# Lift carriage for a panel-carrier stocker crane

## Who needs it, and why
Panel-level packaging plants store closed panel carriers (FOUPs) in tall racks on both sides of an aisle. The stocker builder needs the carriage that rides between the crane's two masts and moves carriers between shelves and ports.

## The carrier
- 600 × 600 mm in plan, 451 mm from coupling plane to top, 70 kg full
- Three grooves underneath: two 274 mm apart, the third 245 mm ahead
- Centre of mass 98 mm ahead of the pair
- Free opening under a shelved carrier: 350 mm wide, 100 mm high

## Targets
- Carry the carrier at least 900 mm out from its drawn-in place, to either side; carriers stand the same way round, seen from the aisle
- Full reach within 5 s, change of side within 5 s
- Repeat within 0.5 mm
- Loaded drop at full reach: 3 mm at most
- At least 10 mm free round the carrier whenever it moves within the carriage
- At most 260 kg without carrier

## Must fit
- Slider faces 1220 mm apart; nothing may stand outside them
- Two sliders a side, 298 mm apart in height, each with a 32 mm tongue and two M8 at 50 mm
- Masts up to 1 mm out of step; lift acceleration 0.98 m/s²
- Aisle 1200 mm wide with the load drawn in; carriage at most 1200 mm high
- 230 V single phase, CAN, two-channel stop chain; no compressed air

## Environment and safety
- ISO class 6 clean room, 20 to 25 °C, wiped with alcohol
- A power loss must not let the load move
- No travel while anything reaches into a rack
- A badly seated carrier is noticed before it leaves the shelf
- Overruns are stopped mechanically

## Business
- 24 carriages a year
- Cost aim: 30,000 euros each, assembled

**Design reasoning**

**Loads first**

While the crane accelerates upward, the carrier weighs 70 × (9.81 + 0.98) = 755 N. The arms, the main bearing and the fork are judged with that load at full reach.

**Getting 900 mm out of a 1200 mm aisle**

1. **Turn the load.** A fork that reaches both ways needs no turning, but it would put carriers into one rack back to front. I put the reaching gear on a table that turns 180°.

2. **A folding arm.** A two-stage telescope could do it: members 1000 long, each moving 450, still overlap by 550. But its metre-long rails lie open under the carrier and cannot be closed by ring seals. An arm has only rotary joints, and each takes a V-ring.

3. **Two arms side by side.** The carrier's centre is 1042 ahead of the shoulders. One arm would carry 755 × 1.042 = 787 N m at its shoulder; two carry 394 N m each, plus their own weight. They also hold the fork at two wrists, 204 apart.

4. **Links of 300.** They swing from 19° to 140.5° off the fork's line. The stroke is 600 × (cos 19° − cos 140.5°) = 1030. Links of 263 would just give 900; the rest is reserve for teaching shelves. Going out to a straight arm would add only 33 and lose control of the reach at the dead point.

**Keeping the fork straight with one motor**

5. **Belts in the links.** The shoulder pulley has 60 teeth and the elbow's 30, so the elbow turns twice as far as the shoulder. From 22 to 44 teeth, the second belt gives the wrist half of that back. The fork keeps its heading without motors or motor cables in the arms.

6. **One reach motor.** Two synchronised servos would work, but they cost a second motor and reducer. Two equal gears of 102 teeth, module 2, mesh at exactly the shoulders' 204 spacing and turn the arms in opposite senses. The drive gives 137 N m; a quarter reaches each elbow, so a belt pulls 34 N m / 38 mm = 900 N. At the 333 N m peak it pulls 2180 N, and its teeth bear 2660 N.

**Turning without play**

7. **A wide main bearing.** The carrier alone tilts the table with 755 × 1.175 = 887 N m. One crossed roller bearing, 450 × 500 × 25, takes this in little height and leaves its middle open for the reach drive's shafts and cables.

8. **A split, sprung pinion.** Plain gears with 0.2 of backlash on the 280 pitch radius would let the front pin, 1322 out, wander by 0.9. That breaks the 0.5 target. Four springs push a loose wheel on the pinion with 13 N m, which removes the play up to 65 N m at the table.

9. **Stops for a runaway.** The table meets sealed shock absorbers. The reach meets urethane buffers: an estimated 21 J at 850 N/mm compresses one of them by 7, with 6 kN.

**Holding the carrier**

10. **A steel fork.** Fork, pins and a sensor flag under the fork take 69 of the 100 opening, so height is scarce. Steel sags a third as much as aluminium of the same section. Three hardened pins fit the grooves, and two sensors confirm seating on the rear pair before the fork draws back.

11. **Beams over the carrier.** There are two sliding beams, one for each side of the aisle. At home, a seated carrier stands 2 below one of them. If it tips, that beam's upper stops catch it. No actuator is needed.

**Hanging between two masts**

12. **A pinned frame.** A rigid frame would be twisted by masts out of step. Two 15 thick side plates carry the sliders' blocks; two cross beams hang between them on four 25 pins. The deck lies on these beams and carries the table and the drives. Frame and links are aluminium, for mass. The links' lids are 5 mm steel, screwed metal to metal, to close them into boxes.

**Dust and cables**

13. A flat cable rolls in a tray to the fork. The turning cables hang in a free loop on the turn axis. A fan draws air and belt dust into the closed tub under the deck and out through a filter.

**How 24 a year are made**

The cost aim and this volume rule out casting patterns and press tools.
- Frame, links, fork: milled from plate or block; weldments only at the lift blocks and control box.
- Table, bearing housing, shoulder posts, shafts: turned, then drilled.
- Gears: hobbed, and all but the large ring gear nitrided. Arm pulleys: turned, belt grooves cut by wire.
- Covers, tub, sheet brackets, metal lids: laser-cut, folded where needed; holes near bends are drilled afterwards.
- Uprights: sawn from extruded channel. Pads and tray liner: milled acetal.
- The side plates are alike, one turned by 180°. The lift blocks' channels are finished after welding, so that they line up.

**Bought**

Two 400 W servos with brakes, two strain wave reducers, bearings, belts, seals, guides, shock absorbers, buffers, motor pulleys, toothed idlers, locking assemblies, sensors, readers, cameras, fans, filters, switchgear, cables and fasteners.

**Order of assembly**

1. Dowel and screw the deck to the beams; fit housing, bearing, table and ring gear.
2. Fit the turn drive with both wheels of its pinion pinned in line, then its stops. Hang the reach drive under the table.
3. Build each arm open from below; lay the belts, tension them, close the lids.
4. Set the arms on their posts, mirrored, and drop the shafts into the gears.
5. Fit tray, fork and flat cable.
6. Pin on the side frames; hang the control box; lay and clamp the main cables.
7. Hang and close the tub, fit the hold-down, wire the side frames, test earth and insulation, teach.

**Check against the brief**

- Reach 900: met, 1030.
- Same way round in both racks: met by the 180° turn.
- Full reach in 5 s: 111.5° at 75°/s and 10° at 25°/s take 1.9 s; ramps to be timed.
- Change of side in 5 s: 180° at 72°/s takes 2.5 s; ramps to be timed.
- Repeat 0.5: to be tested. The shoulder gears have no sprung wheel: their 0.2 of backlash frees the left wrist by 0.4 at full reach, which would swing the front pin by 1.2 if the belts didn't hold the fork's heading. Work out how well they do, and spring the left gear if 0.5 isn't kept.
- Drop 3: **missed**, about 5 by estimate. Measure it, and teach shelves under load. Each part's share must be worked out, and the softest parts stiffened before release until the drop is 3 at most; about 30 kg are free for it, and 124 of height, though not for the tines, which must pass under the carrier. Weight added to arms or fork raises the inner belts' pull in a buffer hit, so that pull must be worked out again.
- Opening 350 × 100: met, 316 × 69.
- 10 free round the carrier: its corner swings on 537, 18 from the side plates and about 14 from tied leads; the 2 under the hold-down beam **misses** it on purpose, since the beam must be close to catch a tipping carrier. The lips of the side frames' top bars and the reflector plate on one of them end 12 above the carrier, and the fork's own back post, which travels with it, stands 12 behind; 2 of each 12 are for folding and fitting errors. Lips of 25 would leave only 8, so they are 21; a reflector plate of 80 or a post block of 26 would leave 9, so these are 77 and 23. Question to the buyer: may the 2 under the beam stay?
- Within 1220: met. The lower beam sensor's own lead leaves downward, through a notch in the shelf 20 below it; a plug behind this sensor would stand 41 outside.
- Sliders: met, with blocks 298 apart and slots for M8 at 50. The channels are a nominal 32, so their play on the tongues is to be tested.
- Carrier grooves: met, with two pins 274 apart and the third 245 ahead.
- Masts 1 out of step: the pins allow it; the hold-down's guides, which span both frames, are to be tested.
- Aisle 1200: met, 1078. Height 1200: met, 1076.
- Mass 260: to be tested. It was planned at 200 kg, but the pieces add up to about 230, before any stiffening. Weigh the first.
- Power loss: both driven axes are upright and braked, so a standing load stays; how far a moving one coasts is to be tested.
- Travel lock: the end sensor and home switch must both report the fork home. Function to be tested, as is seating. A carrier 8 high on the front pin moves only 8 × 36 / 245 = 1.2 at the seat sensors, so that pin needs a third.
- Overrun: stops fitted at both ends of turn and reach; to be tested. A full-speed hit on a reach buffer pulls the inner belts with about 2390 N of their 2660, a thin reserve on an estimated energy. Work it out from the weighed parts, and fit longer, softer buffers if it shrinks.
- Clean room: to be tested. Alcohol crazes the two acrylic reflectors, so they must get glass faces. At 25 °C the control box's air reaches about 37; check its devices' limits.
- Supply and signals: 230 V, CAN and the stop chain have their inlets; no air is used.
- Cost: not costed; parts and hours must be priced against the 30,000 euros. One reach motor, repeated parts and no tooling serve it.
- Service: an endless inner belt can be changed only with its arm lifted off.

The model that follows doesn't have the stiffening against the drop yet, nor the new seat sensor and reflectors. I hold back its release until all that is made and the buyer has answered.

design.py (build123d, millimetres) builds the pieces and their assembly, and ends with product, the parts list, where each made piece names the folder of its shop programs. Part 1 of 9:

FILE: design.py
"""Crane carriage of a panel FOUP stocker: a twin two-link arm with a fork, on a turntable between two side frames."""

import math
from collections import namedtuple
from functools import cache
from itertools import accumulate

from build123d import *


# ---------------------------------------------------------------- standard sizes
CUT, KEEP = Mode.SUBTRACT, Mode.INTERSECT
BOTH = (1, -1)
C03, C05, C1 = -0.3, -0.5, -1  # chamfers, as the third number of a corner
HERE = Location()
HALF_TURNS = [Rot(0, 0, 0), Rot(0, 0, 180)]
QUARTER_TURNS = [Rot(0, 0, a) for a in (0, 90, 180, 270)]
WAY = {"+x": Rot(0, 90, 0), "-x": Rot(0, -90, 0), "+y": Rot(-90, 0, 0), "-y": Rot(90, 0, 0), "+z": Rot(0, 0, 0), "-z": Rot(180, 0, 0)}

CAP, BUTTON, SUNK, GRUB = "ISO4762", "ISO7380", "ISO10642", "ISO4026"
SCREW_NAME = {CAP: "Cap screw", BUTTON: "Button screw", SUNK: "Countersunk screw", GRUB: "Set screw"}
PITCH = {3: 0.5, 4: 0.7, 5: 0.8, 6: 1, 8: 1.25}
TAP_DRILL = {3: 2.5, 4: 3.3, 5: 4.2, 6: 5, 8: 6.8}
CLEARANCE = {3: 3.4, 4: 4.5, 5: 5.5, 6: 6.6, 8: 9}
COUNTERBORE = {3: 6.5, 4: 8, 5: 9.5, 6: 11, 8: 14}
CAP_HEAD = {3: (5.5, 2.5), 4: (7, 3), 5: (8.5, 4), 6: (10, 5), 8: (13, 6)}  # diameter, key
BUTTON_HEAD = {3: 5.7, 4: 7.6, 5: 9.5, 6: 10.5}
SMALL_KEY = {3: 2, 4: 2.5, 5: 3, 6: 4, 8: 4}
STANDOFF_D = {3: 4.2, 4: 7.1, 5: 7.1}
CLINCH_HOLE, CLINCH_BODY = {3: 4.2, 4: 5.4}, {3: (6.3, 1.5), 4: (7.9, 2)}  # the body's diameter and height
RAIL_W, RAIL_H, RAIL_BACK, RAIL_T = 35, 7.5, 27, 1  # top-hat rail, IEC 60715
M8_SOCKET, M12_SOCKET, COLLAR_D, COLLAR_L = (8, 7, 5), (12, 9, 8), 16, 2  # diameter, depth and insert, IEC 61076-2-104 and -101; an M12 socket stands in a collar
TIE_BOSS, TIE_WAY, TIE_PAD = (9, 4.5), (5.2, 1.5), (19, 1.5)  # a cable tie's mount: the width and height of its boss, of the tunnel in it, and of an adhesive pad
SADDLE_TAB, SADDLE_THREAD = 9, 6.5  # a screwed one has its screw so far ahead of the boss

# HTD timing belts, ISO 13050: the pitch line and the back stand over the land; a tooth's radius, height and root radius; a groove's radius, depth and tip radius.
Belt = namedtuple("Belt", "pitch line back tooth height root groove depth tip")
HTD5, HTD8, GROOVE_FLARE = Belt(5, 0.57, 1.14, 1.49, 2.06, 0.43, 1.6, 2.15, 0.5), Belt(8, 0.69, 2.2, 2.46, 3.38, 0.76, 2.6, 3.55, 0.9), 7

# A row of like screws. grip: from under the head to where the thread takes; sink: depth of the counterbore.
# The screws are blackened stainless, A2-70. Outside the control box, every screw, stud and nut that has no lock of its own is set with a clean-room thread locker.
Row = namedtuple("Row", "head d length grip sink seats")


def screws(head, d, length, way, points, grip, sink=0, frames=(HERE,)):
    """Screws whose heads look along way and bear at the points, in each of the frames."""
    return Row(head, d, length, grip, sink, [frame * Pos(*p) * WAY[way] for frame in frames for p in points])


def saddle_seats(places):
    """The screws of the tie saddles at the places."""
    return Row(BUTTON, 4, SADDLE_THREAD, 0, 0, places)


def mount(point, normal, along):
    """The place of a tie mount that stands along normal, and leads its bundle along its y axis."""
    return Location(Plane(point, x_dir=Vector(along).cross(Vector(normal)), z_dir=normal))


def polar(radius, angle):
    return radius * math.cos(math.radians(angle)), radius * math.sin(math.radians(angle))


def bolt_circle(diameter, count, z, start=0):
    return [(*polar(diameter / 2, start + 360 * k / count), z) for k in range(count)]


def round_lid(length, first, second, at_end, stations):
    """Points round a link's lid: on a half circle at each end, and at stations along the flanks between them."""
    half = [polar(first, 90 + 180 * k / at_end) for k in range(at_end + 1)]
    flank = [(x, first + (second - first) * x / length) for x in stations]
    return [(x, y, 0) for x, y in half + [(length - u * second / first, v * second / first) for u, v in half] + flank + [(u, -v) for u, v in flank]]


def grid(xs, ys, zs):
    return [(x, y, z) for x in xs for y in ys for z in zs]


def either(*sizes):
    return [side * size for size in sizes for side in (-1, 1)]


def oblong(width, height, radius, u=0, v=0):
    return [(u + a * width / 2, v + b * height / 2, radius) for a, b in ((-1, -1), (1, -1), (1, 1), (-1, 1))]


def hexagon(flats):
    return [polar(flats / math.sqrt(3), 60 * k) for k in range(6)]


def mirrored(half):
    """The other half of a symmetric outline, running back."""
    return [(-p[0], *p[1:]) for p in reversed(half)]


# ---------------------------------------------------------------- deck, beams and tub
DECK_W, DECK_L, DECK_T, DECK_Z, DECK_BORE = 620, 680, 20, 262, 544
DECK_TOP = DECK_Z + DECK_T
DECK_AT = Pos(0, 0, DECK_Z)
GREASE_PORT_D, GREASE_PORT_XY = 36, 262
BEAM_T, BEAM_Y = 15, 327.5
BEAM_FACE = BEAM_Y + BEAM_T / 2
BEAM_AT = Pos(0, -BEAM_Y, DECK_Z)
BEAM_HALF = [(290, -174, 60), (425, -62, 30), (455, -56, 20), (490, -38, 20), (533, -38, 20), (533, 32, 20), (335, 32, 30), (320, 0, 8)]
BEAM_HOLE_D, BEAM_HOLES = 90, [(x, -102) for x in either(77, 210)]
SLING_HOLES = [(x, z) for x in either(440) for z in (-3, 22)]
DECK_SCREWS = screws(CAP, 8, 25, "+z", grid([0, *either(90, 180, 270)], either(BEAM_Y), [DECK_TOP - 9]), 11, 9)
DOWEL_D, DOWEL_L, DOWEL_PRESS, DECK_DOWELS = 6, 20, 0.02, [(x, y) for x in either(298) for y in either(BEAM_Y)]
RIM_D, RIM_T = 616, 4
RIM_AT = Pos(0, 0, DECK_TOP)
RIM_SCREWS = screws(SUNK, 3, 10, "+z", bolt_circle(592, 36, DECK_TOP + RIM_T), RIM_T)
CORNER, CORNER_LEG, CORNER_T = 298, 168, 1.5
CORNER_AT = Pos(CORNER, CORNER, DECK_TOP)
CORNER_SCREWS = screws(BUTTON, 3, 6, "+z", [(x, y, DECK_TOP + CORNER_T) for x, y in ((290, 290), (156, 290), (290, 156))], CORNER_T, frames=QUARTER_TURNS)
ZERO_BLOCK, ZERO_FOOT, ZERO_BLOCK_AT = (28, 28, 28), 4, Pos(50, 312, DECK_TOP)
ZERO_BLOCK_SCREWS = screws(BUTTON, 4, 10, "+z", grid([71], (319, 333), [DECK_TOP + ZERO_FOOT]), ZERO_FOOT)
DUCT_L, DUCT_T = 886, 1.5
DUCT_PATH = [(-8, -49), (-33.5, -49), (-33.5, -1.5), (0, -1.5), (0, 16)]
DUCT_AT = Pos(0, -BEAM_FACE, 231)
DUCT_SCREWS = screws(BUTTON, 4, 8, "-y", grid(either(40, 236, 432), [-BEAM_FACE - DUCT_T], [240]), DUCT_T, frames=HALF_TURNS)
TIE_HOLE_D, DUCT_TIES = 4.5, [(x, -24) for x in (-430, -143, 143, 430)]  # in the duct's floor, beside the leads

TUB_H, TUB_T, TUB_RIM, TUB_LIP = 259, 2, 14, 22
TUB_HALF = DECK_W / 2
TUB_GASKET_T = 4.5  # squeezed to 3
PANEL_AT = Pos(TUB_HALF, 0, 0)
TUB_HANGERS = [(x, 99) for x in either(65)] + [(x, 210) for x in either(270)]
TUB_SCREWS = screws(CAP, 5, 20, "-y", [(x, 5.5 - BEAM_FACE, z) for x, z in TUB_HANGERS], 9.5, 5.5, HALF_TURNS)
# The right panel is in two. Its header stays with the control box and the cables; with the door off, the tub comes down past it.
DOOR_TOP, DOOR_RIM, DOOR_NOTCH = 130, 10, 30
PANELS = {"Tub panel": (TUB_T, TUB_H, TUB_RIM), "Tub door": (TUB_T, DOOR_TOP, DOOR_RIM), "Tub header": (DOOR_TOP + 0.2, TUB_H, TUB_RIM)}  # from, to, rim
PANEL_SCREWS = screws(BUTTON, 4, 8, "+x", grid([TUB_HALF], either(297), (20, DOOR_TOP - 19, DOOR_TOP + 19, 240)), TUB_T, frames=HALF_TURNS)
GROMMET_HOLE, GROMMET_BORE, GROMMET_Y, GROMMET_Z = 40, 34, -27, 203
FAN, FAN_T, FILTER_T, FAN_HOLES = 120, 25, 20, 105
FAN_AT = Pos(-200, -200, TUB_T)
FAN_SCREWS = screws(CAP, 4, 35, "+z", grid(either(FAN_HOLES / 2), either(FAN_HOLES / 2), [FILTER_T + FAN_T]), FAN_T, frames=[FAN_AT])

# ---------------------------------------------------------------- side frame (the right one; the left is the same, turned by 180 degrees)
SIDE_X, SIDE_T, SIDE_Z = 555, 15, 210
SIDE_OUT = SIDE_X + SIDE_T
SIDE_AT = Pos(SIDE_X, 0, SIDE_Z)
SIDE_OUTLINE = [(58, 91, 40), (255, 0), (378, 0), (378, 100), (277, 222, 18), (277, 248, 15), (310, 248, 6), (310, 352, 4), (166, 352, 8), (101, 430, 30),
                (101, 523), (96, 528), (-96, 528), (-101, 523), (-101, 430, 30), (-210, 300, 10), (-358, 300, 4), (-358, 233, 4), (-300, 233, 26),
                (-300, 193, 26), (-378, 100), (-378, 0), (-255, 0), (-58, 91, 40)]
LARGE_WINDOW = [(50, 252, 40), (190, 140, 10), (308, 140, 25), (50, 447, 24)]
SMALL_WINDOW = [(43, 130, 12), (200, 52, 7), (200, 96, 20), (43, 196, 20)]
SIDE_WINDOWS = [LARGE_WINDOW, SMALL_WINDOW, mirrored(LARGE_WINDOW), mirrored(SMALL_WINDOW)]
OVAL_W, OVAL_H, OVAL_Z = 40, 62, 317
STRUT_HOLES, STRUT_LEANS = [(119, 396), (186, 313), (321, 146)], (40, 40, 10)  # degrees off the upright, in which the leads run there
TIE_HOLES = [(0, 253), (0, 377)] + [(s * y, z) for y, z in ((46, 104), (107, 79)) for s in BOTH]
SPARE_HOLES = [(-92, 186), (-92, 211), (-143, 159), (143, 159), (-217, 118), (217, 118)]
TIE_SEATS = screws(BUTTON, 4, 8, "-x", [(SIDE_X - 2, y, SIDE_Z + z) for y, z in TIE_HOLES], 2)
SPARE_SEATS = screws(BUTTON, 4, 8, "+x", [(SIDE_OUT + 2, y, SIDE_Z + z) for y, z in SPARE_HOLES], 2)
STRUT_AT = {s: [mount((SIDE_X, s * y, SIDE_Z + z), (-1, 0, 0), (0, *polar(1, s * lean - 90))) for (y, z), lean in zip(STRUT_HOLES, STRUT_LEANS)] for s in BOTH}
STRUT_SEATS = saddle_seats(STRUT_AT[1] + STRUT_AT[-1])
LIFT_BLOCK, LIFT_Z, LIFT_WINDOW, LIFT_BOLTS, LIFT_SINK = (40, 44, 102), (375, 673), (36, 86), 50, 12
LIFT_KEY, LIFT_TRAVEL, LIFT_SEAT = 32, 6, 22  # the channel fits the slider's tongue; the seats take thick washers DIN 7349, 8.4 x 21 x 4
LIFT_AT = [Pos(SIDE_OUT, 0, z) for z in LIFT_Z]
LIFT_WINDOWS = [oblong(*LIFT_WINDOW, 4, 0, z - SIDE_Z) for z in LIFT_Z]
SHOE_T, SHOE_W, SHOE_H, SHOE_SLOT, SHOE_X = 3, 30, 84, 13, 31
SHOE_SCREWS = screws(SUNK, 3, 8, "+x", grid([SHOE_X + SHOE_T], either(10.8), [0]), SHOE_T, frames=LIFT_AT)

PIVOT_X, PIVOT_Z, PIVOT_D, PIVOT_HEAD, PIVOT_HEAD_T = 497, 259, 25, 36, 8
CLEVIS_W, CLEVIS_H, CLEVIS_NOSE, CLEVIS_FLANGE, CLEVIS_FLANGE_T = 40, 78, 42, 96, 11
CLEVIS_AT = [Pos(PIVOT_X, y, PIVOT_Z) for y in either(BEAM_Y)]
CLEVIS_HOLES = [(x, y) for x in either(22) for y in either(14)]  # in the tops of its cheeks
CLEVIS_SCREWS = screws(CAP, 8, 20, "-x", grid([SIDE_X - PIVOT_X - 6], either(36), either(24)), 6, 5, CLEVIS_AT)
BUSH_D, BUSH_L, BUSH_FLANGE, BUSH_FLANGE_T = 32, 12, 52, 4
BUSH_AT = [at * Pos(0, s * CLEVIS_W / 2, 0) * WAY[way] for at in CLEVIS_AT for s, way in ((1, "+y"), (-1, "-y"))]
BUSH_SCREWS = screws(SUNK, 4, 10, "+z", grid(either(19), either(19), [BUSH_FLANGE_T]), BUSH_FLANGE_T, frames=BUSH_AT)
PIVOT_L = CLEVIS_W + 2 * BUSH_FLANGE_T + 0.2
PIVOT_AT = [Pos(x, y - CLEVIS_W / 2 - BUSH_FLANGE_T, PIVOT_Z) * WAY["+y"] for x in either(PIVOT_X) for y in either(BEAM_Y)]
PIVOT_SCREWS = screws(SUNK, 6, 20, "+z", [(0, 0, PIVOT_L + PIVOT_HEAD_T)], PIVOT_HEAD_T, frames=PIVOT_AT)

UPRIGHT_W, UPRIGHT_D, UPRIGHT_WEB, UPRIGHT_LEG, UPRIGHT_L, UPRIGHT_Y, UPRIGHT_Z = 45, 20, 6, 3, 392, 71, 613
UPRIGHT_HALF = [(UPRIGHT_W / 2, 0, 5), (UPRIGHT_W / 2, UPRIGHT_D, 0.5), (UPRIGHT_W / 2 - UPRIGHT_LEG, UPRIGHT_D, 0.5), (UPRIGHT_W / 2 - UPRIGHT_LEG, UPRIGHT_WEB, 3)]
UPRIGHT_SECTION = [(x, y, r) for y, x, r in UPRIGHT_HALF + mirrored(UPRIGHT_HALF)]
UPRIGHT_AT = [Pos(SIDE_OUT, y, UPRIGHT_Z) for y in either(UPRIGHT_Y)]
UPRIGHT_TIES, UPRIGHT_SPARES = [39 + 103 * k for k in range(4)], (241, 272)
UPRIGHT_SCREWS = screws(CAP, 5, 16, "-x", grid([SIDE_X + 5], either(UPRIGHT_Y), (628, 722)), 10, 5)
BAR_W, BAR_L, BAR_T, BAR_TOP, BAR_SKIRT, BAR_LIP = 65, 460, 3, 1008, 61, 21
BAR_AT = Pos(SIDE_OUT, 0, BAR_TOP)
BAR_SCREWS = screws(BUTTON, 5, 10, "-x", grid([SIDE_OUT - BAR_T], either(UPRIGHT_Y), (957, 992)), BAR_T)
RUNG_L, RUNG_H = 184, 46
RUNG_SHELF, RUNG_SHELF_L, RUNG_SHELF_Z = 23, 92, 60  # folded outward between the uprights: shelf and sensor stay out of the carrier's turning circle
RUNG_AT = Pos(SIDE_OUT, 0, 812)
RUNG_SCREWS = screws(BUTTON, 5, 10, "-x", grid([SIDE_OUT - BAR_T], either(UPRIGHT_Y), [823]), BAR_T)
BEAM_SENSOR, BEAM_SENSOR_Z, PIGTAIL_L, BEAM_BRACKET_T, BEAM_BRACKET_FOOT = (37, 12, 26), 20, 47, 2.5, 19
BEAM_SENSOR_AT = [Pos(510, -76, BAR_TOP), RUNG_AT * Pos(-SIDE_T, 12, RUNG_SHELF_Z)]
LOW_LEAD_AT = BEAM_SENSOR_AT[1] * Pos(BEAM_SENSOR[0] - 5, -BEAM_SENSOR[1] / 2, BEAM_SENSOR_Z) * WAY["-z"]
RUNG_NOTCH = (22, 10)  # half of its length lies in the shelf; the lower sensor's lead passes it, and so stays within the slider faces
BEAM_BRACKET_SCREWS = screws(BUTTON, 3, 6, "+z", grid((22, 32), [13], [BEAM_BRACKET_T]), BEAM_BRACKET_T, frames=BEAM_SENSOR_AT)
BEAM_SENSOR_SCREWS = screws(BUTTON, 3, 6, "+y", grid((6, 31), [BEAM_BRACKET_T], [27]), BEAM_BRACKET_T, frames=BEAM_SENSOR_AT)
REFLECTOR_W, REFLECTOR_T, REFLECTOR_FOOT, REFLECTOR_SLOT_Y, REFLECTOR_SLOT = 58, 3, 42, 21, (5, 27)
REFLECTORS = {"Reflector": 77, "Tall reflector": 117}  # their plates' heights
REFLECTOR_AT = [Pos(SIDE_OUT - BAR_W, 82, 987), Pos(SIDE_OUT - BAR_T, 0, 803)]
REFLECTOR_SCREWS = [screws(BUTTON, 3, 6, "-x", grid([-REFLECTOR_T], either(REFLECTOR_SLOT_Y), [z]), REFLECTOR_T, frames=[at]) for at, z in zip(REFLECTOR_AT, REFLECTOR_SLOT)]
MICRO_SENSOR, MICRO_HOLES = (32, 30, 10), grid(either(10), [6], [10])
STRAIGHT_PRONGS, ANGLED_PRONGS = ((30, 41), (2, 9)), ((21, 29), (10, 20))  # their lengths and heights, from and to
LIFT_BRACKET, LIFT_BRACKET_AT = (4, 63, 45), Pos(SIDE_OUT, 82, 385)
LIFT_BRACKET_SCREWS = screws(BUTTON, 4, 10, "+x", grid([SIDE_OUT + LIFT_BRACKET[0]], [92], (396, 421)), LIFT_BRACKET[0])
LIFT_SENSOR_AT = Location(Plane((SIDE_OUT + LIFT_BRACKET[0], 122, 421), x_dir=(0, -1, 0), z_dir=(1, 0, 0)))
LIFT_SENSOR_SCREWS = screws(BUTTON, 3, 14, "+z", MICRO_HOLES, 10, frames=[LIFT_SENSOR_AT])

CAMERA_ARM, CAMERA_ARM_AT = (45, 230, 34), Pos(SIDE_X, 222, 497)
ARM_FLANGE_T, ARM_FLANGE_Y, ARM_FLANGE_Z, ARM_FILLET = 4, (-2, 88), (-28, 62), 8.5
ARM_POCKET, ARM_HOLLOW = oblong(29, 200, 7, -24.5, 110), 20  # the leads run in it
ARM_PORT_D, ARM_PORTS = 10, [(-CAMERA_ARM[0] / 2, y) for y in (68, 182)]  # the amplifiers' and the camera's plugs pass them
ARM_SADDLE_AT = CAMERA_ARM_AT * Pos(-CAMERA_ARM[0] / 2, 133, ARM_HOLLOW) * WAY["-z"]
ARM_END, ARM_TOP = CAMERA_ARM_AT.position.Y + CAMERA_ARM[1], CAMERA_ARM_AT.position.Z + CAMERA_ARM[2]
CAMERA_ARM_SCREWS = screws(BUTTON, 6, 16, "-x", grid([SIDE_X - ARM_FLANGE_T], (229, 301), (478, 550)), ARM_FLANGE_T)
SENSOR_PLATE_T, SENSOR_PLATE_AT = 5, Pos(SIDE_X, ARM_END, ARM_TOP)
SENSOR_PLATE = [(0, 0), (-65, 0, 2), (-65, 55, 2), (-155, 55, 2), (-155, 0, 2), (-214, 0, 2), (-214, -41, 2), (-183, -41, 2), (-183, -59, 2), (-145, -59, 2), (-145, -39, 2),
                (-45, -39), (-45, -34), (0, -34)]
SENSOR_SLOT, SENSOR_SLOTS = (28, 5), [(-92, -22), (-92, 9), (-131, 12), (-131, 40)]
SENSOR_FACE = ARM_END + SENSOR_PLATE_T
SENSOR_PLATE_SCREWS = screws(BUTTON, 5, 12, "+y", grid((526, 545), [SENSOR_FACE], [514]), SENSOR_PLATE_T)
SHELF_SENSOR, SHELF_SENSOR_AT = (12, 22, 31), [Pos(x, SENSOR_FACE, 502) for x in (362, 424)]
SHELF_SENSOR_SCREWS = screws(BUTTON, 3, 10, "-y", grid([0], [-SENSOR_PLATE_T], (5, 23)), SENSOR_PLATE_T, frames=SHELF_SENSOR_AT)
FIBRE_HEAD, FIBRE_THREAD, FIBRE_TAIL, FIBRE_PITCH = 4, 9, 10, 4  # reflective heads find a shelf's teaching mark
FIBRE_AT = [Pos(x, ARM_END, 558) * WAY["-y"] for x in (407, 417, 427)]  # so far in that their fibres bend on R30
HOOD_W, HOOD_L, HOOD_H, HOOD_SHORT, HOOD_T, HOOD_TAB = 142, 82, 95, 56, 4, (20, 37)
HOOD_AT = Pos(492, SENSOR_FACE, 589)
HOOD_SCREWS = screws(BUTTON, 4, 8, "+y", grid([503], [SENSOR_FACE + HOOD_T], (502, 523)), HOOD_T)
CAMERA_D, CAMERA_BASE, DOME_R, CAMERA_AT = 114, 30, 39, Pos(512, 449, 614)
STAND_T, STAND_W, STAND_FOOT, STAND_PLATE = 5, 32, 38, 82
STAND_AT = Pos(SIDE_X, 418, ARM_TOP)
STAND_SCREWS = screws(BUTTON, 4, 12, "+z", grid([528], (426, 442), [ARM_TOP + STAND_T]), STAND_T)
CAMERA_SCREWS = screws(BUTTON, 4, 12, "-z", bolt_circle(64, 3, -STAND_T, 60), STAND_T, frames=[CAMERA_AT])
AMP_BANK_AT = [Pos(SIDE_X - CAMERA_ARM[0] / 2, 355, ARM_TOP) * turn for turn in HALF_TURNS]  # on the right and on the left frame: both banks look to +x
AMP_BRACKET, AMP_BRACKET_T, AMP_BRACKET_AT = (30, 60, 88), 4, Pos(-21, 0, 0)
AMP_BRACKET_SCREWS = screws(BUTTON, 4, 10, "+z", grid([0], either(20), [AMP_BRACKET_T]), AMP_BRACKET_T)
AMP_RAIL_L, AMP_TOP, AMP_COUNTS, AMPLIFIER, END_STOP = 50, 36, (3, 1), (83, 10, 38), (44, 6, 24)
AMP_RAIL_AT = AMP_BRACKET_AT * Location(Plane((AMP_BRACKET_T, 0, 36), x_dir=(0, 1, 0), z_dir=(1, 0, 0)))
AMP_AT = [[AMP_RAIL_AT * Pos(0, AMP_TOP - AMPLIFIER[1] * (k + 0.5), 0) * turn * Pos(0, -AMPLIFIER[1] / 2, 0) for k in range(count)] for count, turn in zip(AMP_COUNTS, HALF_TURNS)]
AMP_FIBRES, AMP_MOUTH = (Pos(s * AMPLIFIER[0] / 2, AMPLIFIER[1] / 2, 20) * WAY[way] for s, way in ((1, "+x"), (-1, "-x")))
AMP_SOCKET, CAMERA_SOCKET = (AMP_MOUTH, "JST PA 3", 8.2, 5.5, 4.5), (WAY["-z"], "JST PA 2", 6.2, 5.5, 4.5)
AMP_RAIL_SCREWS = screws(BUTTON, 4, 5, "+z", grid([0], (7, 31), [RAIL_T]), RAIL_T, frames=[AMP_RAIL_AT])

SHELF_AT, SHELF_T, SHELF_BACK, SHELF_H = Pos(SIDE_X, -215, 510), 6, 8, 64
SHELF_OUTLINE = [(0, 0), (-22, 0), (-52, -28), (-88, -120), (-88, -143), (0, -143)]
SHELF_RIBS, SHELF_RIB_T, SHELF_FILLET = [(-37, 50), (-118, 78)], 8, 6.5
SHELF_SCREWS = screws(BUTTON, 5, 20, "-x", grid([SIDE_X - SHELF_BACK], (-228, -346), (458, 483)), SHELF_BACK)
READER_PLATE_T, READER_PLATE_L, READER_PLATE_H, READER_WING, READER_FOOT = 4, 90, 174, 69, 36
READER_PLATE_AT = Pos(513, -335, 510)
READER_PLATE_SCREWS = screws(BUTTON, 4, 10, "+z", grid([22], (25, 70), [READER_PLATE_T]), READER_PLATE_T, frames=[READER_PLATE_AT])
READER, READER_MIRROR, READER_AT = (47, 66, 105), (26, 38), READER_PLATE_AT * Pos(0, 12, 47)
READER_SLOTS, READER_SLOT_Z, READER_SLOT_L, READER_PLUGS = (20, 70), 105, 64, [(36, 8), (36, 28)]
READER_SCREWS = screws(BUTTON, 4, 10, "-x", grid([-READER_PLATE_T], READER_SLOTS, [90]), READER_PLATE_T, frames=[READER_PLATE_AT])

# ---------------------------------------------------------------- hold-down (the rear one; the front is the same, turned by 180 degrees)
GUIDE_X, GUIDE_Y, GUARD_LIFT = 538, 178.5, 8
GUIDE_AT = [Pos(x, GUIDE_Y, BAR_TOP) for x in either(GUIDE_X)]
SUPPORT_W, SUPPORT_L, SUPPORT_FOOT, SUPPORT_FACE, SUPPORT_H = 44, 50, 11, -14.5, 64
GUIDE_RAIL, GUIDE_BLOCK, GUIDE_H, GUIDE_Z = (12, 8, 48), (27, 10, 34), 13, 35  # miniature guide, size 12
GUIDE_RAIL_AT, GUIDE_BLOCK_AT = Pos(0, SUPPORT_FACE, 11.5), Pos(0, SUPPORT_FACE, GUIDE_Z)
SUPPORT_SCREWS = screws(BUTTON, 5, 10, "-z", grid(either(13), [-19], [-BAR_T]), BAR_T, frames=GUIDE_AT)
GUIDE_RAIL_SCREWS = screws(CAP, 4, 12, "-y", grid([0], [SUPPORT_FACE - 6], (23, 48)), 6, 4.5, GUIDE_AT)
BUMPER_D, BUMPER_H, BUMPER_STUD = 16, 10, 8
SWITCH_D, SWITCH_L, SWITCH_GAP = 8, 40, 1
GUARD_BUMPER, GUARD_SWITCH = (-11, 8), (12, 5)
BRACKET_T, GUIDE_THREAD = 13, 3.5
BRACKET_OUTLINE = [(18, -14), (18, 19), (-85, 19, 18), (-85, -56, 4), (-56, -56, 4), (-56, -14, 6)]
BRACKET_AT = [at * Pos(0, SUPPORT_FACE + GUIDE_H + BRACKET_T / 2, GUIDE_Z) * turn for at, turn in zip(GUIDE_AT, reversed(HALF_TURNS))]
BRACKET_SCREWS = screws(CAP, 3, 16, "+y", grid(either(10), [GUIDE_H + BRACKET_T], either(7.5)), BRACKET_T, frames=[at * GUIDE_BLOCK_AT for at in GUIDE_AT])
# A seated carrier passes 2 under the beams; if it tips, their upper stops catch its edge before a groove leaves its pin.
# One that stands on the pins' tips, 8 high, enters 3.5 under the bow's edge, lifts the beam by 6 of its 8 and so opens its switches.
GUARD_L, GUARD_H, GUARD_T = 966, 55, 4
BOW_RISE = 4  # degrees
GUARD_AT = Pos(0, GUIDE_Y + SUPPORT_FACE + GUIDE_H + BRACKET_T, 977)
BOW_HALF = [(GUARD_L / 2, -GUARD_T), (GUARD_L / 2, 26), (304, 26, 12), (194, 136, 12)]
BOW_SLOT, BOW_SLOT_Y = (396, 86, 35), 70
GUARD_SCREWS = screws(BUTTON, 5, 12, "+y", grid(either(469), [GUARD_T], (20, 46)), GUARD_T, frames=[GUARD_AT])
COVER, COVER_T, COVER_FOOT, COVER_SLOT, COVER_LIP = (51, 57, 68), 1.5, 13, 26, 5
CORNER_GAP = 0.2  # between the walls of a folded box
COVER_SCREWS = screws(BUTTON, 3, 5, "+z", grid(either(16), either(36.5), [COVER_T]), COVER_T, frames=GUIDE_AT)

# ---------------------------------------------------------------- turntable and turn drive
TABLE_D, TABLE_T, TABLE_TOP, TABLE_BORE = 540, 20, 286, 414
TABLE_AT = Pos(0, 0, TABLE_TOP)
TURN, TURN_MARGIN, TURN_OVERRUN = 180, 2, 5
MAIN_BEARING, MAIN_BEARING_Z, MAIN_PLAY = (450, 500, 25), 232, 0.08  # both rings slide in and are clamped
MAIN_NIP = 0.2  # the outer ring stands out of its housing by this, so that the clamp ring presses it
MAIN_AT = Pos(0, 0, MAIN_BEARING_Z)
INNER_SHOULDER_R, OUTER_SHOULDER_R, HOUSING_R, TABLE_SEAL_D = 234, 241, 294, 500
HOUSING_SCREWS = screws(CAP, 8, 35, "-z", bolt_circle(566, 12, MAIN_BEARING_Z + 9), 21, 9)
NIPPLE_ANGLE, NIPPLE_THREAD, NIPPLE_L = 225, 8, 76  # its head stands under a grease port of the deck
NIPPLE_AT = Rot(0, 0, NIPPLE_ANGLE) * Pos(HOUSING_R, 0, MAIN_BEARING[2] / 2) * WAY["+x"]
CLAMP_R, CLAMP_T = 272, 6
CLAMP_SCREWS = screws(CAP, 5, 16, "-z", bolt_circle(522, 24, MAIN_BEARING_Z - CLAMP_T, 7.5), CLAMP_T)
MODULE, BACKLASH, ROOT_R, RING_TEETH, PINION_TEETH, SHOULDER_TEETH, GEAR_W = 2, 0.1, 0.5, 280, 56, 102, 20
RING_TOP, RING_WEB, RING_W, RING_RIM_R = -14, 8, 16, 266
RING_UNDER = MAIN_BEARING_Z + RING_TOP - RING_WEB
RING_SCREWS = screws(CAP, 6, 40, "-z", bolt_circle(432, 18, RING_UNDER), 26)
TURN_DRIVE_AT = Rot(0, 0, 45) * Pos(MODULE * (RING_TEETH + PINION_TEETH) / 2, 0, 173)
PLATE_T = 12
TURN_PLATE_HALF = [(24, -56, 20), (44, -46, 20), (96, -46, 4), (96, -15, 4), (26, 56, 20)]
TURN_LEG, TURN_LEG_AT = (28, 34, DECK_Z - TURN_DRIVE_AT.position.Z - PLATE_T), [TURN_DRIVE_AT * Pos(-32, y, PLATE_T) for y in either(79)]
LEG_TOP_SCREWS = screws(CAP, 8, 25, "+z", grid([0], either(9), [TURN_LEG[2] + 11]), 11, 9, TURN_LEG_AT)
LEG_FOOT_SCREWS = screws(CAP, 8, 25, "-z", grid([0], either(9), [-PLATE_T]), PLATE_T, frames=TURN_LEG_AT)
LEG_DOWEL = (8, 0)  # one in each end of a leg: they fix the gears' centre distance
LEG_DOWEL_AT = [at * Pos(*LEG_DOWEL) for at in TURN_LEG_AT]
TURN_REDUCER_D, TURN_REDUCER_PILOT, TURN_REDUCER_FLANGE, TURN_REDUCER_SPIGOT, TURN_OUTPUT_D, TURN_OUTPUT_Z = 107, 86, 16, 67, 63, 27  # strain wave unit, size 25
ADAPTER_T, PINION_BORE, PINION_RECESS, PINION_WEB = 20, 20, 60, 10
TURN_MOTOR_AT = TURN_DRIVE_AT * Pos(0, 0, -TURN_REDUCER_FLANGE - ADAPTER_T)
TURN_REDUCER_SCREWS = screws(CAP, 5, 45, "-z", bolt_circle(96, 8, 0, 22.5), TURN_REDUCER_FLANGE + ADAPTER_T, frames=[TURN_MOTOR_AT])
PINION_AT = TURN_DRIVE_AT * Pos(0, 0, TURN_OUTPUT_Z) * Rot(0, 0, 180 / PINION_TEETH)
PINION_SCREWS = screws(CAP, 8, 20, "+z", bolt_circle(42, 8, PINION_WEB), PINION_WEB, frames=[PINION_AT])
# A scissor pinion: four springs turn its loose wheel against it with 13 N m, so that both flanks bear and the table has no play up to 65 N m.
PINION_W, LOOSE_W, PINION_HUB, PINION_H, SCISSOR = 14, 7, 70, 27, math.degrees(2 * BACKLASH / (MODULE * PINION_TEETH))
CIRCLIP, CIRCLIP_GROOVE = (67, 6.5, 2.5), 2.65  # DIN 471, 70: the groove's diameter, the ring's width and thickness
SPRING_D, SPRING_WIRE, SPRING_COILS, SPRING_FREE, SPRING_L, SPRING_R = 8, 1.4, 8, 24.5, 20, 44
SPRING_POCKET, SPRING_PLAY, POCKET_R = (11.4, 23, 4.1), 3, 1.7
SPRING_AT = [PINION_AT * turn * Pos(SPRING_R, -SPRING_L / 2, PINION_W) * WAY["+y"] for turn in QUARTER_TURNS]
SETTING_D, SETTING_R, SETTING_ANGLE = 4, SPRING_R + 3, 45  # a pin through both wheels holds the teeth in line while the drive is put in mesh
MOTOR, MOTOR_L, MOTOR_PILOT, MOTOR_FLANGE, MOTOR_SHAFT, MOTOR_SHAFT_L = 60, 120, 50, 7, 14, 30  # 400 W servo with brake, 60 flange
MOTOR_PLUG_X, MOTOR_PLUGS = 43, (-70, -102)  # power and brake; encoder
MOTOR_SOCKETS = [Pos(-MOTOR_PLUG_X, 0, z) * WAY["-x"] for z in MOTOR_PLUGS]
MOTOR_HOLES = bolt_circle(70, 4, -MOTOR_FLANGE, 45)
TURN_MOTOR_SCREWS = screws(CAP, 5, 16, "-z", MOTOR_HOLES, MOTOR_FLANGE, frames=[TURN_MOTOR_AT])
GENERATOR_SCREW = screws(CAP, 5, 12, "+z", [(0, 0, MOTOR_SHAFT_L + 3)], 3, TURN_OUTPUT_Z + 7, [TURN_MOTOR_AT])
MOTOR_NM, MOTOR_RPM, TURN_REDUCTION, REACH_REDUCTION = 1.27, 3000, 50, 160
STRIKER_L, STRIKER_W, STRIKER_H, STRIKER_ROOT, STRIKER_ARM = 64, 24, 40, (26, 66), 30
STRIKER_GRIP, STRIKER_DOWELS = 22, [(STRIKER_ROOT[0] / 2, y) for y in either(26)]
STRIKER_HOLES = grid([STRIKER_ROOT[0] / 2], either(12), [-STRIKER_GRIP])
# The loaded table and its rotor have 15 J at full speed. A shock absorber stops them with 1.5 kN, or with 3.5 kN against the drive's peak torque.
SHOCK_D, SHOCK_PITCH, SHOCK_L, SHOCK_STROKE, SHOCK_ROD, SHOCK_BUTTON = 20, 1.5, 88, 12.5, 6, (17, 8)
TURN_STOP_L, TURN_STOP_COLUMN, TURN_STOP_TOE, TURN_STOP_WAY = 56, (6, 26), 14, 12  # the block's face ends the way just short of the absorber's stroke
TURN_STOP_U, STOP_OFFSET = sum(TURN_STOP_COLUMN) / 2, STRIKER_W / 2 + TURN_STOP_WAY + TURN_STOP_L / 2
TURN_STOP_DOWELS = [(TURN_STOP_U, v) for v in either(22)]
TURN_HOME, TURN_STRIKER_R, TURN_STOP_R, TURN_SWITCH_R, TURN_LIMIT = 135, 236, 290, 322, 5.5
TURN_STRIKER_AT = Rot(0, 0, TURN_HOME) * Pos(TURN_STRIKER_R, 0, RING_UNDER)
TURN_STRIKER_SCREWS = screws(CAP, 8, 30, "-z", STRIKER_HOLES, STRIKER_GRIP, STRIKER_H - STRIKER_GRIP, [TURN_STRIKER_AT])
TURN_DROP = DECK_Z - RING_UNDER + STRIKER_H - STRIKER_ARM / 2
TURN_STOP_AT = [Rot(0, 0, a) * Pos(TURN_STOP_R, s * STOP_OFFSET, DECK_Z) for a, s in ((TURN_HOME - TURN_OVERRUN, -1), (TURN_HOME + TURN + TURN_OVERRUN, 1))]
TURN_STOP_SCREWS = screws(CAP, 8, 25, "+z", grid([TURN_STOP_U], either(9), [11]), 11, 9, TURN_STOP_AT)
SWITCH_POST = 16
TURN_SWITCH_OUT = TURN_SWITCH_R - SWITCH_POST / 2 - TURN_STRIKER_R - STRIKER_L - SWITCH_GAP
SWITCH_POST_AT = [Rot(0, 0, TURN_HOME + a) * Pos(TURN_SWITCH_R, 0, DECK_Z) for a in (-TURN_LIMIT, 0, TURN + TURN_LIMIT)]
SWITCH_POST_SCREWS = screws(CAP, 6, 25, "+z", [(0, 0, 13)], 13, 7, SWITCH_POST_AT)

# ---------------------------------------------------------------- arms (right, left)
LINK, SHOULDER_Y, SPREAD, REACH, REACH_OVERRUN = 300, -133, 19, 121.5, 1.5
SHOULDER_X = MODULE * SHOULDER_TEETH / 2
INNER_Z, OUTER_Z, FORK_Z = 317, 405, 465
INNER_AT = [Pos(s * SHOULDER_X, SHOULDER_Y, INNER_Z) * Rot(0, 0, s * SPREAD - 90) for s in BOTH]
OUTER_AT = [at * Pos(LINK, 0, OUTER_Z - INNER_Z) * Rot(0, 0, -2 * s * SPREAD) for at, s in zip(INNER_AT, BOTH)]
WRIST_Y = SHOULDER_Y - polar(2 * LINK, SPREAD)[0]
STROKE = polar(2 * LINK, SPREAD)[0] - polar(2 * LINK, SPREAD + REACH)[0]
FORK_AT = Pos(0, WRIST_Y, FORK_Z)
ARM_BEARING, ARM_BEARING_CIRCLES, ARM_BEARING_HOLES = (80, 165, 22), (97, 148), 10
WRIST_BEARING, WRIST_BEARING_CIRCLES, WRIST_BEARING_HOLES = (55, 120, 15), (65, 105), 8
GEAR_BEARING, ELBOW_STEADY, IDLER_BEARING = (40, 68, 15), (25, 52, 15), (20, 32, 7)  # 6008, 6205, 6804
SEAT_PRESS, SHAFT_PRESS = 0.012, 0.01  # seats M7, shafts k5
SEAL_H, SEAL_FREE, SEAL_BODY = 9, 10.5, (6.5, 6)  # V-rings of type L: fitted and free height, and the body's section
TRACK_T, JOINT_TRACK, ELBOW_TRACK = 1, (122, 140), (168, 182.5)  # the bare stainless rings on which the V-rings' greased lips run
RING_PLAY, PILOT_PLAY = 0.1, 0.02  # the bolted rings of arm and wrist bearings, in their seats and on their pilots
# Each elbow takes a quarter of the reach drive's torque: 900 N of belt pull rated and 2180 N at peak, where the teeth of an 8M belt 30 wide bear 2660 N.
INNER_BELT_W, POST_TEETH, ELBOW_TEETH, TENSIONER_TEETH = 30, 60, 30, 22
# The outer belts keep the fork's heading. A loaded turn at the drive's peak torque pulls each with 1870 N at most, where the teeth of an 8M belt 25 wide bear 2170 N.
OUTER_BELT_W, LARGE_TEETH, SMALL_TEETH = 25, 44, 22
TIMING_HOLE = 8.5  # a wrist shaft turns in these to suit its belt's teeth, and is clamped with the arms set mirrored
LID_T, LID_PROUD = 5, 2  # the steel lids bear metal to metal and close the links to box sections
GASKET_SHEET, GASKET_REBATE = 2, 1.6  # the gaskets are drawn unsqueezed
POST_D, POST_H, POST_NECK, POST_TOP, POST_PILOT, PULLEY_BORE = 186, 25, 120, 32, 76, 66
SEAL_GROOVE_Z, SEAL_GROOVE_W, POST_BORE = INNER_Z - LID_T - TRACK_T - SEAL_H - TABLE_TOP, 12, 58
POST_AT = [Pos(s * SHOULDER_X, SHOULDER_Y, TABLE_TOP) * Rot(0, 0, -s * 22.5) for s in BOTH]
POST_SCREWS = screws(CAP, 8, 25, "+z", bolt_circle(164, 6, POST_H - 12), POST_H - 12, 12, POST_AT)
INNER_R, INNER_H, INNER_WALL, INNER_LAND, INNER_HOLLOW, INNER_ROOF, INNER_MOUTH = 98, 68, 15, 10, 41, 10, 124
SHOULDER_BEARING_Z = INNER_H - INNER_ROOF - ARM_BEARING[2]
SHOULDER_PULLEY_H = INNER_Z + SHOULDER_BEARING_Z - TABLE_TOP - POST_TOP
SHOULDER_PULLEY_AT = [at * Pos(0, 0, POST_TOP) * Rot(0, 0, a) for at, a in zip(POST_AT, (18, 162))]  # its air slot lies where the belt never wraps
PULLEY_BOSS, PULLEY_VENT = (116, 0.5), (12, 8)
SHOULDER_GRIP = SHOULDER_PULLEY_H + ARM_BEARING[2] - 5.5
SHOULDER_FOOT_SCREWS = screws(CAP, 5, 65, "+z", bolt_circle(ARM_BEARING_CIRCLES[0], ARM_BEARING_HOLES, POST_TOP + SHOULDER_GRIP), SHOULDER_GRIP)
SHOULDER_RING_SCREWS = screws(CAP, 5, 16, "+z", bolt_circle(ARM_BEARING_CIRCLES[1], ARM_BEARING_HOLES, INNER_H - 5.5, 18), INNER_ROOF - 5.5, 5.5)
SHOULDER_CAP_D, SHOULDER_CAP_T, SHOULDER_FLANGE, SHOULDER_FLANGE_T, SHOULDER_PILOT, SHOULDER_END = 192, 9, 72, 6.5, 42, 32  # shaft and key pass through the cap
FLANGE_SEAT, CAP_PILOT_H, SHOULDER_COVER_D, SHOULDER_COVER_T = 2, 8, 90, 1.5
KEY_TURN = Rot(0, 0, 180 + 90 / SHOULDER_TEETH)  # with the fork out, the keys and their set screws look to the turn axis
SHOULDER_CAP_AT, SHOULDER_SHAFT_AT = Pos(0, 0, INNER_H), Pos(0, 0, INNER_H + FLANGE_SEAT) * KEY_TURN
SHOULDER_CAP_SCREWS = screws(CAP, 4, 12, "+z", bolt_circle(173, 12, INNER_H + 4.5), 4.5, 4.5)
SHOULDER_SHAFT_SCREWS = screws(SUNK, 6, 16, "+z", bolt_circle(55, 6, INNER_H + FLANGE_SEAT + SHOULDER_FLANGE_T, 15), SHOULDER_FLANGE_T)
DRAW_SEAT = screws(CAP, 8, 14, "+z", [(0, 0, SHOULDER_FLANGE_T)], 0)  # the shaft is drawn upward by it, and the arm then lifts off with the drive in place

SHOULDER_COVER_AT = Pos(0, 0, INNER_H + SHOULDER_CAP_T)
SHOULDER_COVER_SCREWS = screws(BUTTON, 3, 6, "+z", bolt_circle(82, 4, SHOULDER_COVER_T, 25), SHOULDER_COVER_T, frames=[SHOULDER_COVER_AT])
COLLAR_R, COLLAR_BORE, COLLAR_H, ELBOW_BOSS, ELBOW_BORE, ELBOW_PILOT_H = 96, 183, 14, 116, 27, 3
ELBOW_AT, COLLAR_FLOOR = Pos(LINK, 0, INNER_H), INNER_H - 1 - TRACK_T
ELBOW_FOOT_SCREWS = screws(CAP, 5, 30, "+z", bolt_circle(ARM_BEARING_CIRCLES[0], ARM_BEARING_HOLES, 16.5), 16.5, frames=[ELBOW_AT])
FIXED_PULLEY_H, FIXED_PULLEY_AT = 46, ELBOW_AT * Pos(0, 0, ELBOW_PILOT_H)
FIXED_SPIGOT, ELBOW_MOUTH = 31, 58  # the pulley goes in and out through the mouth in the outer link's roof
FIXED_HOLES, FIXED_DOWEL = [polar(19, 360 * k / SMALL_TEETH) for k in (0, 4, 7, 11, 15, 18)], polar(20, 360 * 2 / SMALL_TEETH)  # each lies under a tooth
FIXED_PULLEY_SCREWS = screws(CAP, 4, 50, "+z", [(*spot, FIXED_PULLEY_H - 4.5) for spot in FIXED_HOLES], FIXED_PULLEY_H - 4.5, 4.5, [FIXED_PULLEY_AT])
INNER_BELT_Z, OUTER_BELT_Z = 18.5, 16
# Rollers on a belt's back: 60 is the least diameter for a steel-cord 5M belt, 73 for an aramid-cord 8M belt.
Roller = namedtuple("Roller", "d flange width track")
ROLLERS = {HTD5: Roller(60, 66, 25, 22), HTD8: Roller(76, 82, 30, 27)}
ROLLER_TEETH = {belt: math.pi * (roller.d + 2 * (belt.back - belt.line)) / belt.pitch for belt, roller in ROLLERS.items()}  # the belt's teeth that pass in one turn
IDLER_W, IDLER_THROW, OUTER_THROW, IDLER_SEAT, ROLLER_RECESS = 25, 5, 3, 14, 46
INNER_IDLER, OUTER_IDLER = (197, 45.8), (150, -16.5)  # in the middle of their throw: the belts' paths can be set from 967.2 to 970.5, and from 893.6 to 899.1
TENSIONER_W, TENSIONER_FLANGE, TENSIONER_FLANGE_T, PULLEY_FLANGE_T = 35, 63, 1, 0.8  # the inner belt has 1.5 of room on each side
IDLER_ROOM, IDLER_ROOM_H, IDLER_BOSS, IDLER_HEAD, IDLER_SLOT = 96, 32, 32, (23, 2), (2, 1.5)
INNER_IDLER_AT, OUTER_IDLER_AT = Pos(*INNER_IDLER, INNER_BELT_Z + (TENSIONER_W - IDLER_W) / 2), Pos(*OUTER_IDLER, OUTER_BELT_Z)
INNER_IDLER_SCREW = screws(CAP, 6, 35, "+z", [(IDLER_THROW, 0, IDLER_SEAT + 23)], 23, 7.5, [INNER_IDLER_AT])
OUTER_IDLER_SCREW = screws(SUNK, 8, 20, "+z", [(OUTER_THROW, 0, IDLER_SEAT + 8)], 8, frames=[OUTER_IDLER_AT])
HATCH_W, HATCH_R, HATCH_T, HATCH_WINDOW, HATCH_WINDOW_Y = 168, 102, 1.5, (60, 70, 10), -35
HATCH_AT = Pos(LINK / 2, 0, INNER_H)
HATCH_SCREWS = screws(BUTTON, 3, 6, "+z", grid(either(68), either(77), [HATCH_T]) + grid(either(40), [0], [HATCH_T]), HATCH_T, frames=[HATCH_AT])
BREATHER_AT = [Pos(140, s * INNER_R, 21) * WAY[way] for s, way in ((1, "+y"), (-1, "-y"))]
LID_AT, INNER_LID_R = Pos(0, 0, -LID_T), INNER_R - INNER_LAND / 2
# Each link's lid is in two: a short piece stays round the joint, and the long one slides off on the machine. The inner link's pieces meet on a rib.
INNER_SEAM, OUTER_SEAM, SEAM_GAP, SEAM_SCREW, LID_RIB = 100, 60, 0.1, 7, (28, 104, 6)
INNER_SEAM_X, OUTER_SEAM_X = ([seam + x for x in either(SEAM_SCREW)] for seam in (INNER_SEAM, OUTER_SEAM))
INNER_LID_POINTS = round_lid(LINK, INNER_LID_R, INNER_LID_R, 5, (50, *INNER_SEAM_X, 150, 200, 250)) + grid(INNER_SEAM_X, (0, *either(42)), [0])
INNER_LID_SCREWS = screws(SUNK, 4, 12, "-z", INNER_LID_POINTS, LID_T, frames=[LID_AT])
INNER_PLUG, OUTER_PLUG = (screws(GRUB, 6, 5, "-z", [(*tuple(row.seats[0].position)[:2], -LID_T)], 0) for row in (INNER_IDLER_SCREW, OUTER_IDLER_SCREW))  # a belt is tensioned through these
OUTER_R, OUTER_ROOM, OUTER_H, OUTER_ROOF, OUTER_SEAT = (94, 71), (40, 59), 38, 8, 2
OUTER_GASKET, OUTER_GASKET_W, OUTER_LID_R = (77, OUTER_ROOM[1]), 3.5, (89.5, 66.5)
ELBOW_RING_SCREWS = screws(CAP, 5, 40, "+z", bolt_circle(ARM_BEARING_CIRCLES[1], ARM_BEARING_HOLES, OUTER_H - 5.5, 18)[1:-1], OUTER_H - 5.5 - OUTER_SEAT, 5.5)
OUTER_TOP_AT = Pos(0, 0, OUTER_H)
ELBOW_CAP_D, ELBOW_CAP_T, ELBOW_CAP_ROOM, ELBOW_FLANGE, ELBOW_FLANGE_T, ELBOW_PULLEY_H = 180, 11, 136, 82, 8, 34
ELBOW_END, LOCK_D, LOCK_W, LOCK_HEAD, LOCK_SCREWS = 24, 50, 20, 6, 9  # keyless locking assembly, 380 N m; the elbow is timed by it
ELBOW_PULLEY_Z = INNER_Z + INNER_BELT_Z - ELBOW_PULLEY_H / 2 - OUTER_Z
ELBOW_HUB = (33, INNER_HOLLOW - INNER_BELT_Z + ELBOW_PULLEY_H / 2 - 0.2)  # it keeps the steady bearing from creeping down out of its seat
ELBOW_CAP_SCREWS = screws(CAP, 3, 10, "+z", bolt_circle(164, 6, OUTER_H + 5, 30), 5, 6)
ELBOW_SHAFT_SCREWS = screws(CAP, 5, 10, "+z", bolt_circle(70, 8, OUTER_H + 2.5), 2.5, 5.5)
ELBOW_DRAW_SEAT = screws(CAP, 8, 14, "+z", [(0, 0, ELBOW_FLANGE_T)], 0)  # for a puller
SHOULDER_KEY, SHOULDER_KEY_Z = (10, 8, 50, 5), 31  # DIN 6885: width, height, length, depth in the shaft
KEY_PLAY = 0.3
ELBOW_HOLLOW, WRIST_HOLLOW = (8, 60), 18  # diameter, depth
# The fan draws the belts' dust from the outer link through the elbow shaft, and from the inner link under the shoulder pulley and down its bore into the tub.
ELBOW_VENT, ELBOW_VENT_Z = 5, 54  # from the shaft's end
WRIST_SEAT, WRIST_BOSS, WRIST_FLANGE, WRIST_PILOT, WRIST_SPIGOT, WRIST_PULLEY_H = 41, 132, 80, 40, 28, 27
WRIST_BEARING_AT, WRIST_SEAL_Z = Pos(LINK, 0, WRIST_SEAT), FORK_Z - OUTER_Z - TRACK_T - SEAL_H
WRIST_RING_SCREWS = screws(CAP, 5, 20, "+z", bolt_circle(WRIST_BEARING_CIRCLES[1], WRIST_BEARING_HOLES, 9.5), 9.5, frames=[WRIST_BEARING_AT])
WRIST_AT = [Pos(s * SHOULDER_X, 0, 0) for s in BOTH]
WRIST_PULLEY_Z = OUTER_Z + OUTER_BELT_Z - WRIST_PULLEY_H / 2 - FORK_Z
WRIST_PULLEY_SCREWS = screws(CAP, 6, 30, "-z", bolt_circle(42, 6, WRIST_PULLEY_Z + 6.5), WRIST_PULLEY_H - 6.5, 6.5)
OUTER_LID_POINTS = round_lid(LINK, *OUTER_LID_R, 3, (*OUTER_SEAM_X, 100, 150, 200, 250))
ELBOW_RIM_SCREWS = screws(SUNK, 4, 12, "-z", [p for p in OUTER_LID_POINTS if p[0] < OUTER_SEAM], LID_T, frames=[LID_AT])
OUTER_LID_SCREWS = screws(SUNK, 4, 12, "-z", [p for p in OUTER_LID_POINTS if p[0] > OUTER_SEAM], LID_T, frames=[LID_AT])
SCALE_R, SCALE_ARC, SCALE_T, SCALE_AT = (94, 106), 48, 2, Pos(SHOULDER_X, SHOULDER_Y, TABLE_TOP)
SCALE_SCREWS = screws(BUTTON, 3, 8, "+z", [(*polar(100, a), SCALE_T) for a in either(20)], SCALE_T, frames=[SCALE_AT])
TICKS, TICK_STEP, TICK_W, TICK_DEPTH = 21, 1.5, 0.2, 0.3
SCALE_TICKS = [(TICK_STEP * (k - TICKS // 2), 4 if k % 5 else 7) for k in range(TICKS)]  # angle, length

# ---------------------------------------------------------------- reach drive
REACH_PLATE_TOP, GEAR_Z, GEAR_WEB, GEAR_RECESS, GEAR_HUB, GEAR_HUB_H, GEAR_SET_Z = 120, 178, 12, 180, 60, 56, 40
GEAR_HOLE_D, GEAR_HOLES = 28, [p[:2] for p in bolt_circle(146, 10, 0)]
REACH_PLATE_AT = Pos(0, 0, REACH_PLATE_TOP)
REACH_PLATE = [(-165, -210, 20), (150, -210, 20), (186, -160, 20), (186, 20, 15), (140, 60, 15), (-140, 60, 15), (-215, -10, 20), (-241, -124, 8)]
REACH_WINDOW = oblong(94, 95, 20, -92, -18)
GUIDE_SLEEVE, SLEEVE_PRESS = (60, 65), 0.05  # the cables come up through the sleeve
HANGER_D, HANGERS = 22, [(0, -192), (170, 0), (-170, 0), (0, 45)]
HANGER_SPIGOT, HANGER_SEAT, HANGER_RELIEF = 16, 5, (15.4, 1.3)  # the seats are bored with the shoulders' in turntable and plate, and so put the gears under the arms' axes
HANGER_L = TABLE_TOP - TABLE_T - REACH_PLATE_TOP
HANGER_TOP_SCREWS = screws(CAP, 8, 25, "+z", [(*p, TABLE_TOP - 9) for p in HANGERS], 11.5 - HANGER_SEAT, 9)
HANGER_FOOT_SCREWS = screws(CAP, 8, 25, "-z", [(*p, REACH_PLATE_TOP - PLATE_T) for p in HANGERS], PLATE_T + 0.5 - HANGER_SEAT)
REACH_REDUCER_D, REACH_REDUCER_BODY, REACH_REDUCER_FLANGE, REACH_REDUCER_PILOT, REACH_OUTPUT_D = 142, 121, 14, 70, 110  # strain wave unit, size 32
REACH_REDUCER_AT = Pos(SHOULDER_X, SHOULDER_Y, REACH_PLATE_TOP)
REACH_REDUCER_SCREWS = screws(CAP, 5, 25, "+z", bolt_circle(132, 12, REACH_REDUCER_FLANGE), REACH_REDUCER_FLANGE, frames=[REACH_REDUCER_AT])
GEAR_AT = [at * Pos(0, 0, GEAR_Z - INNER_Z) * KEY_TURN for at in INNER_AT]
GEAR_SCREWS = [screws(CAP, 5, 20, "+z", bolt_circle(100, 16, GEAR_WEB), GEAR_WEB, frames=[at]) for at in GEAR_AT]
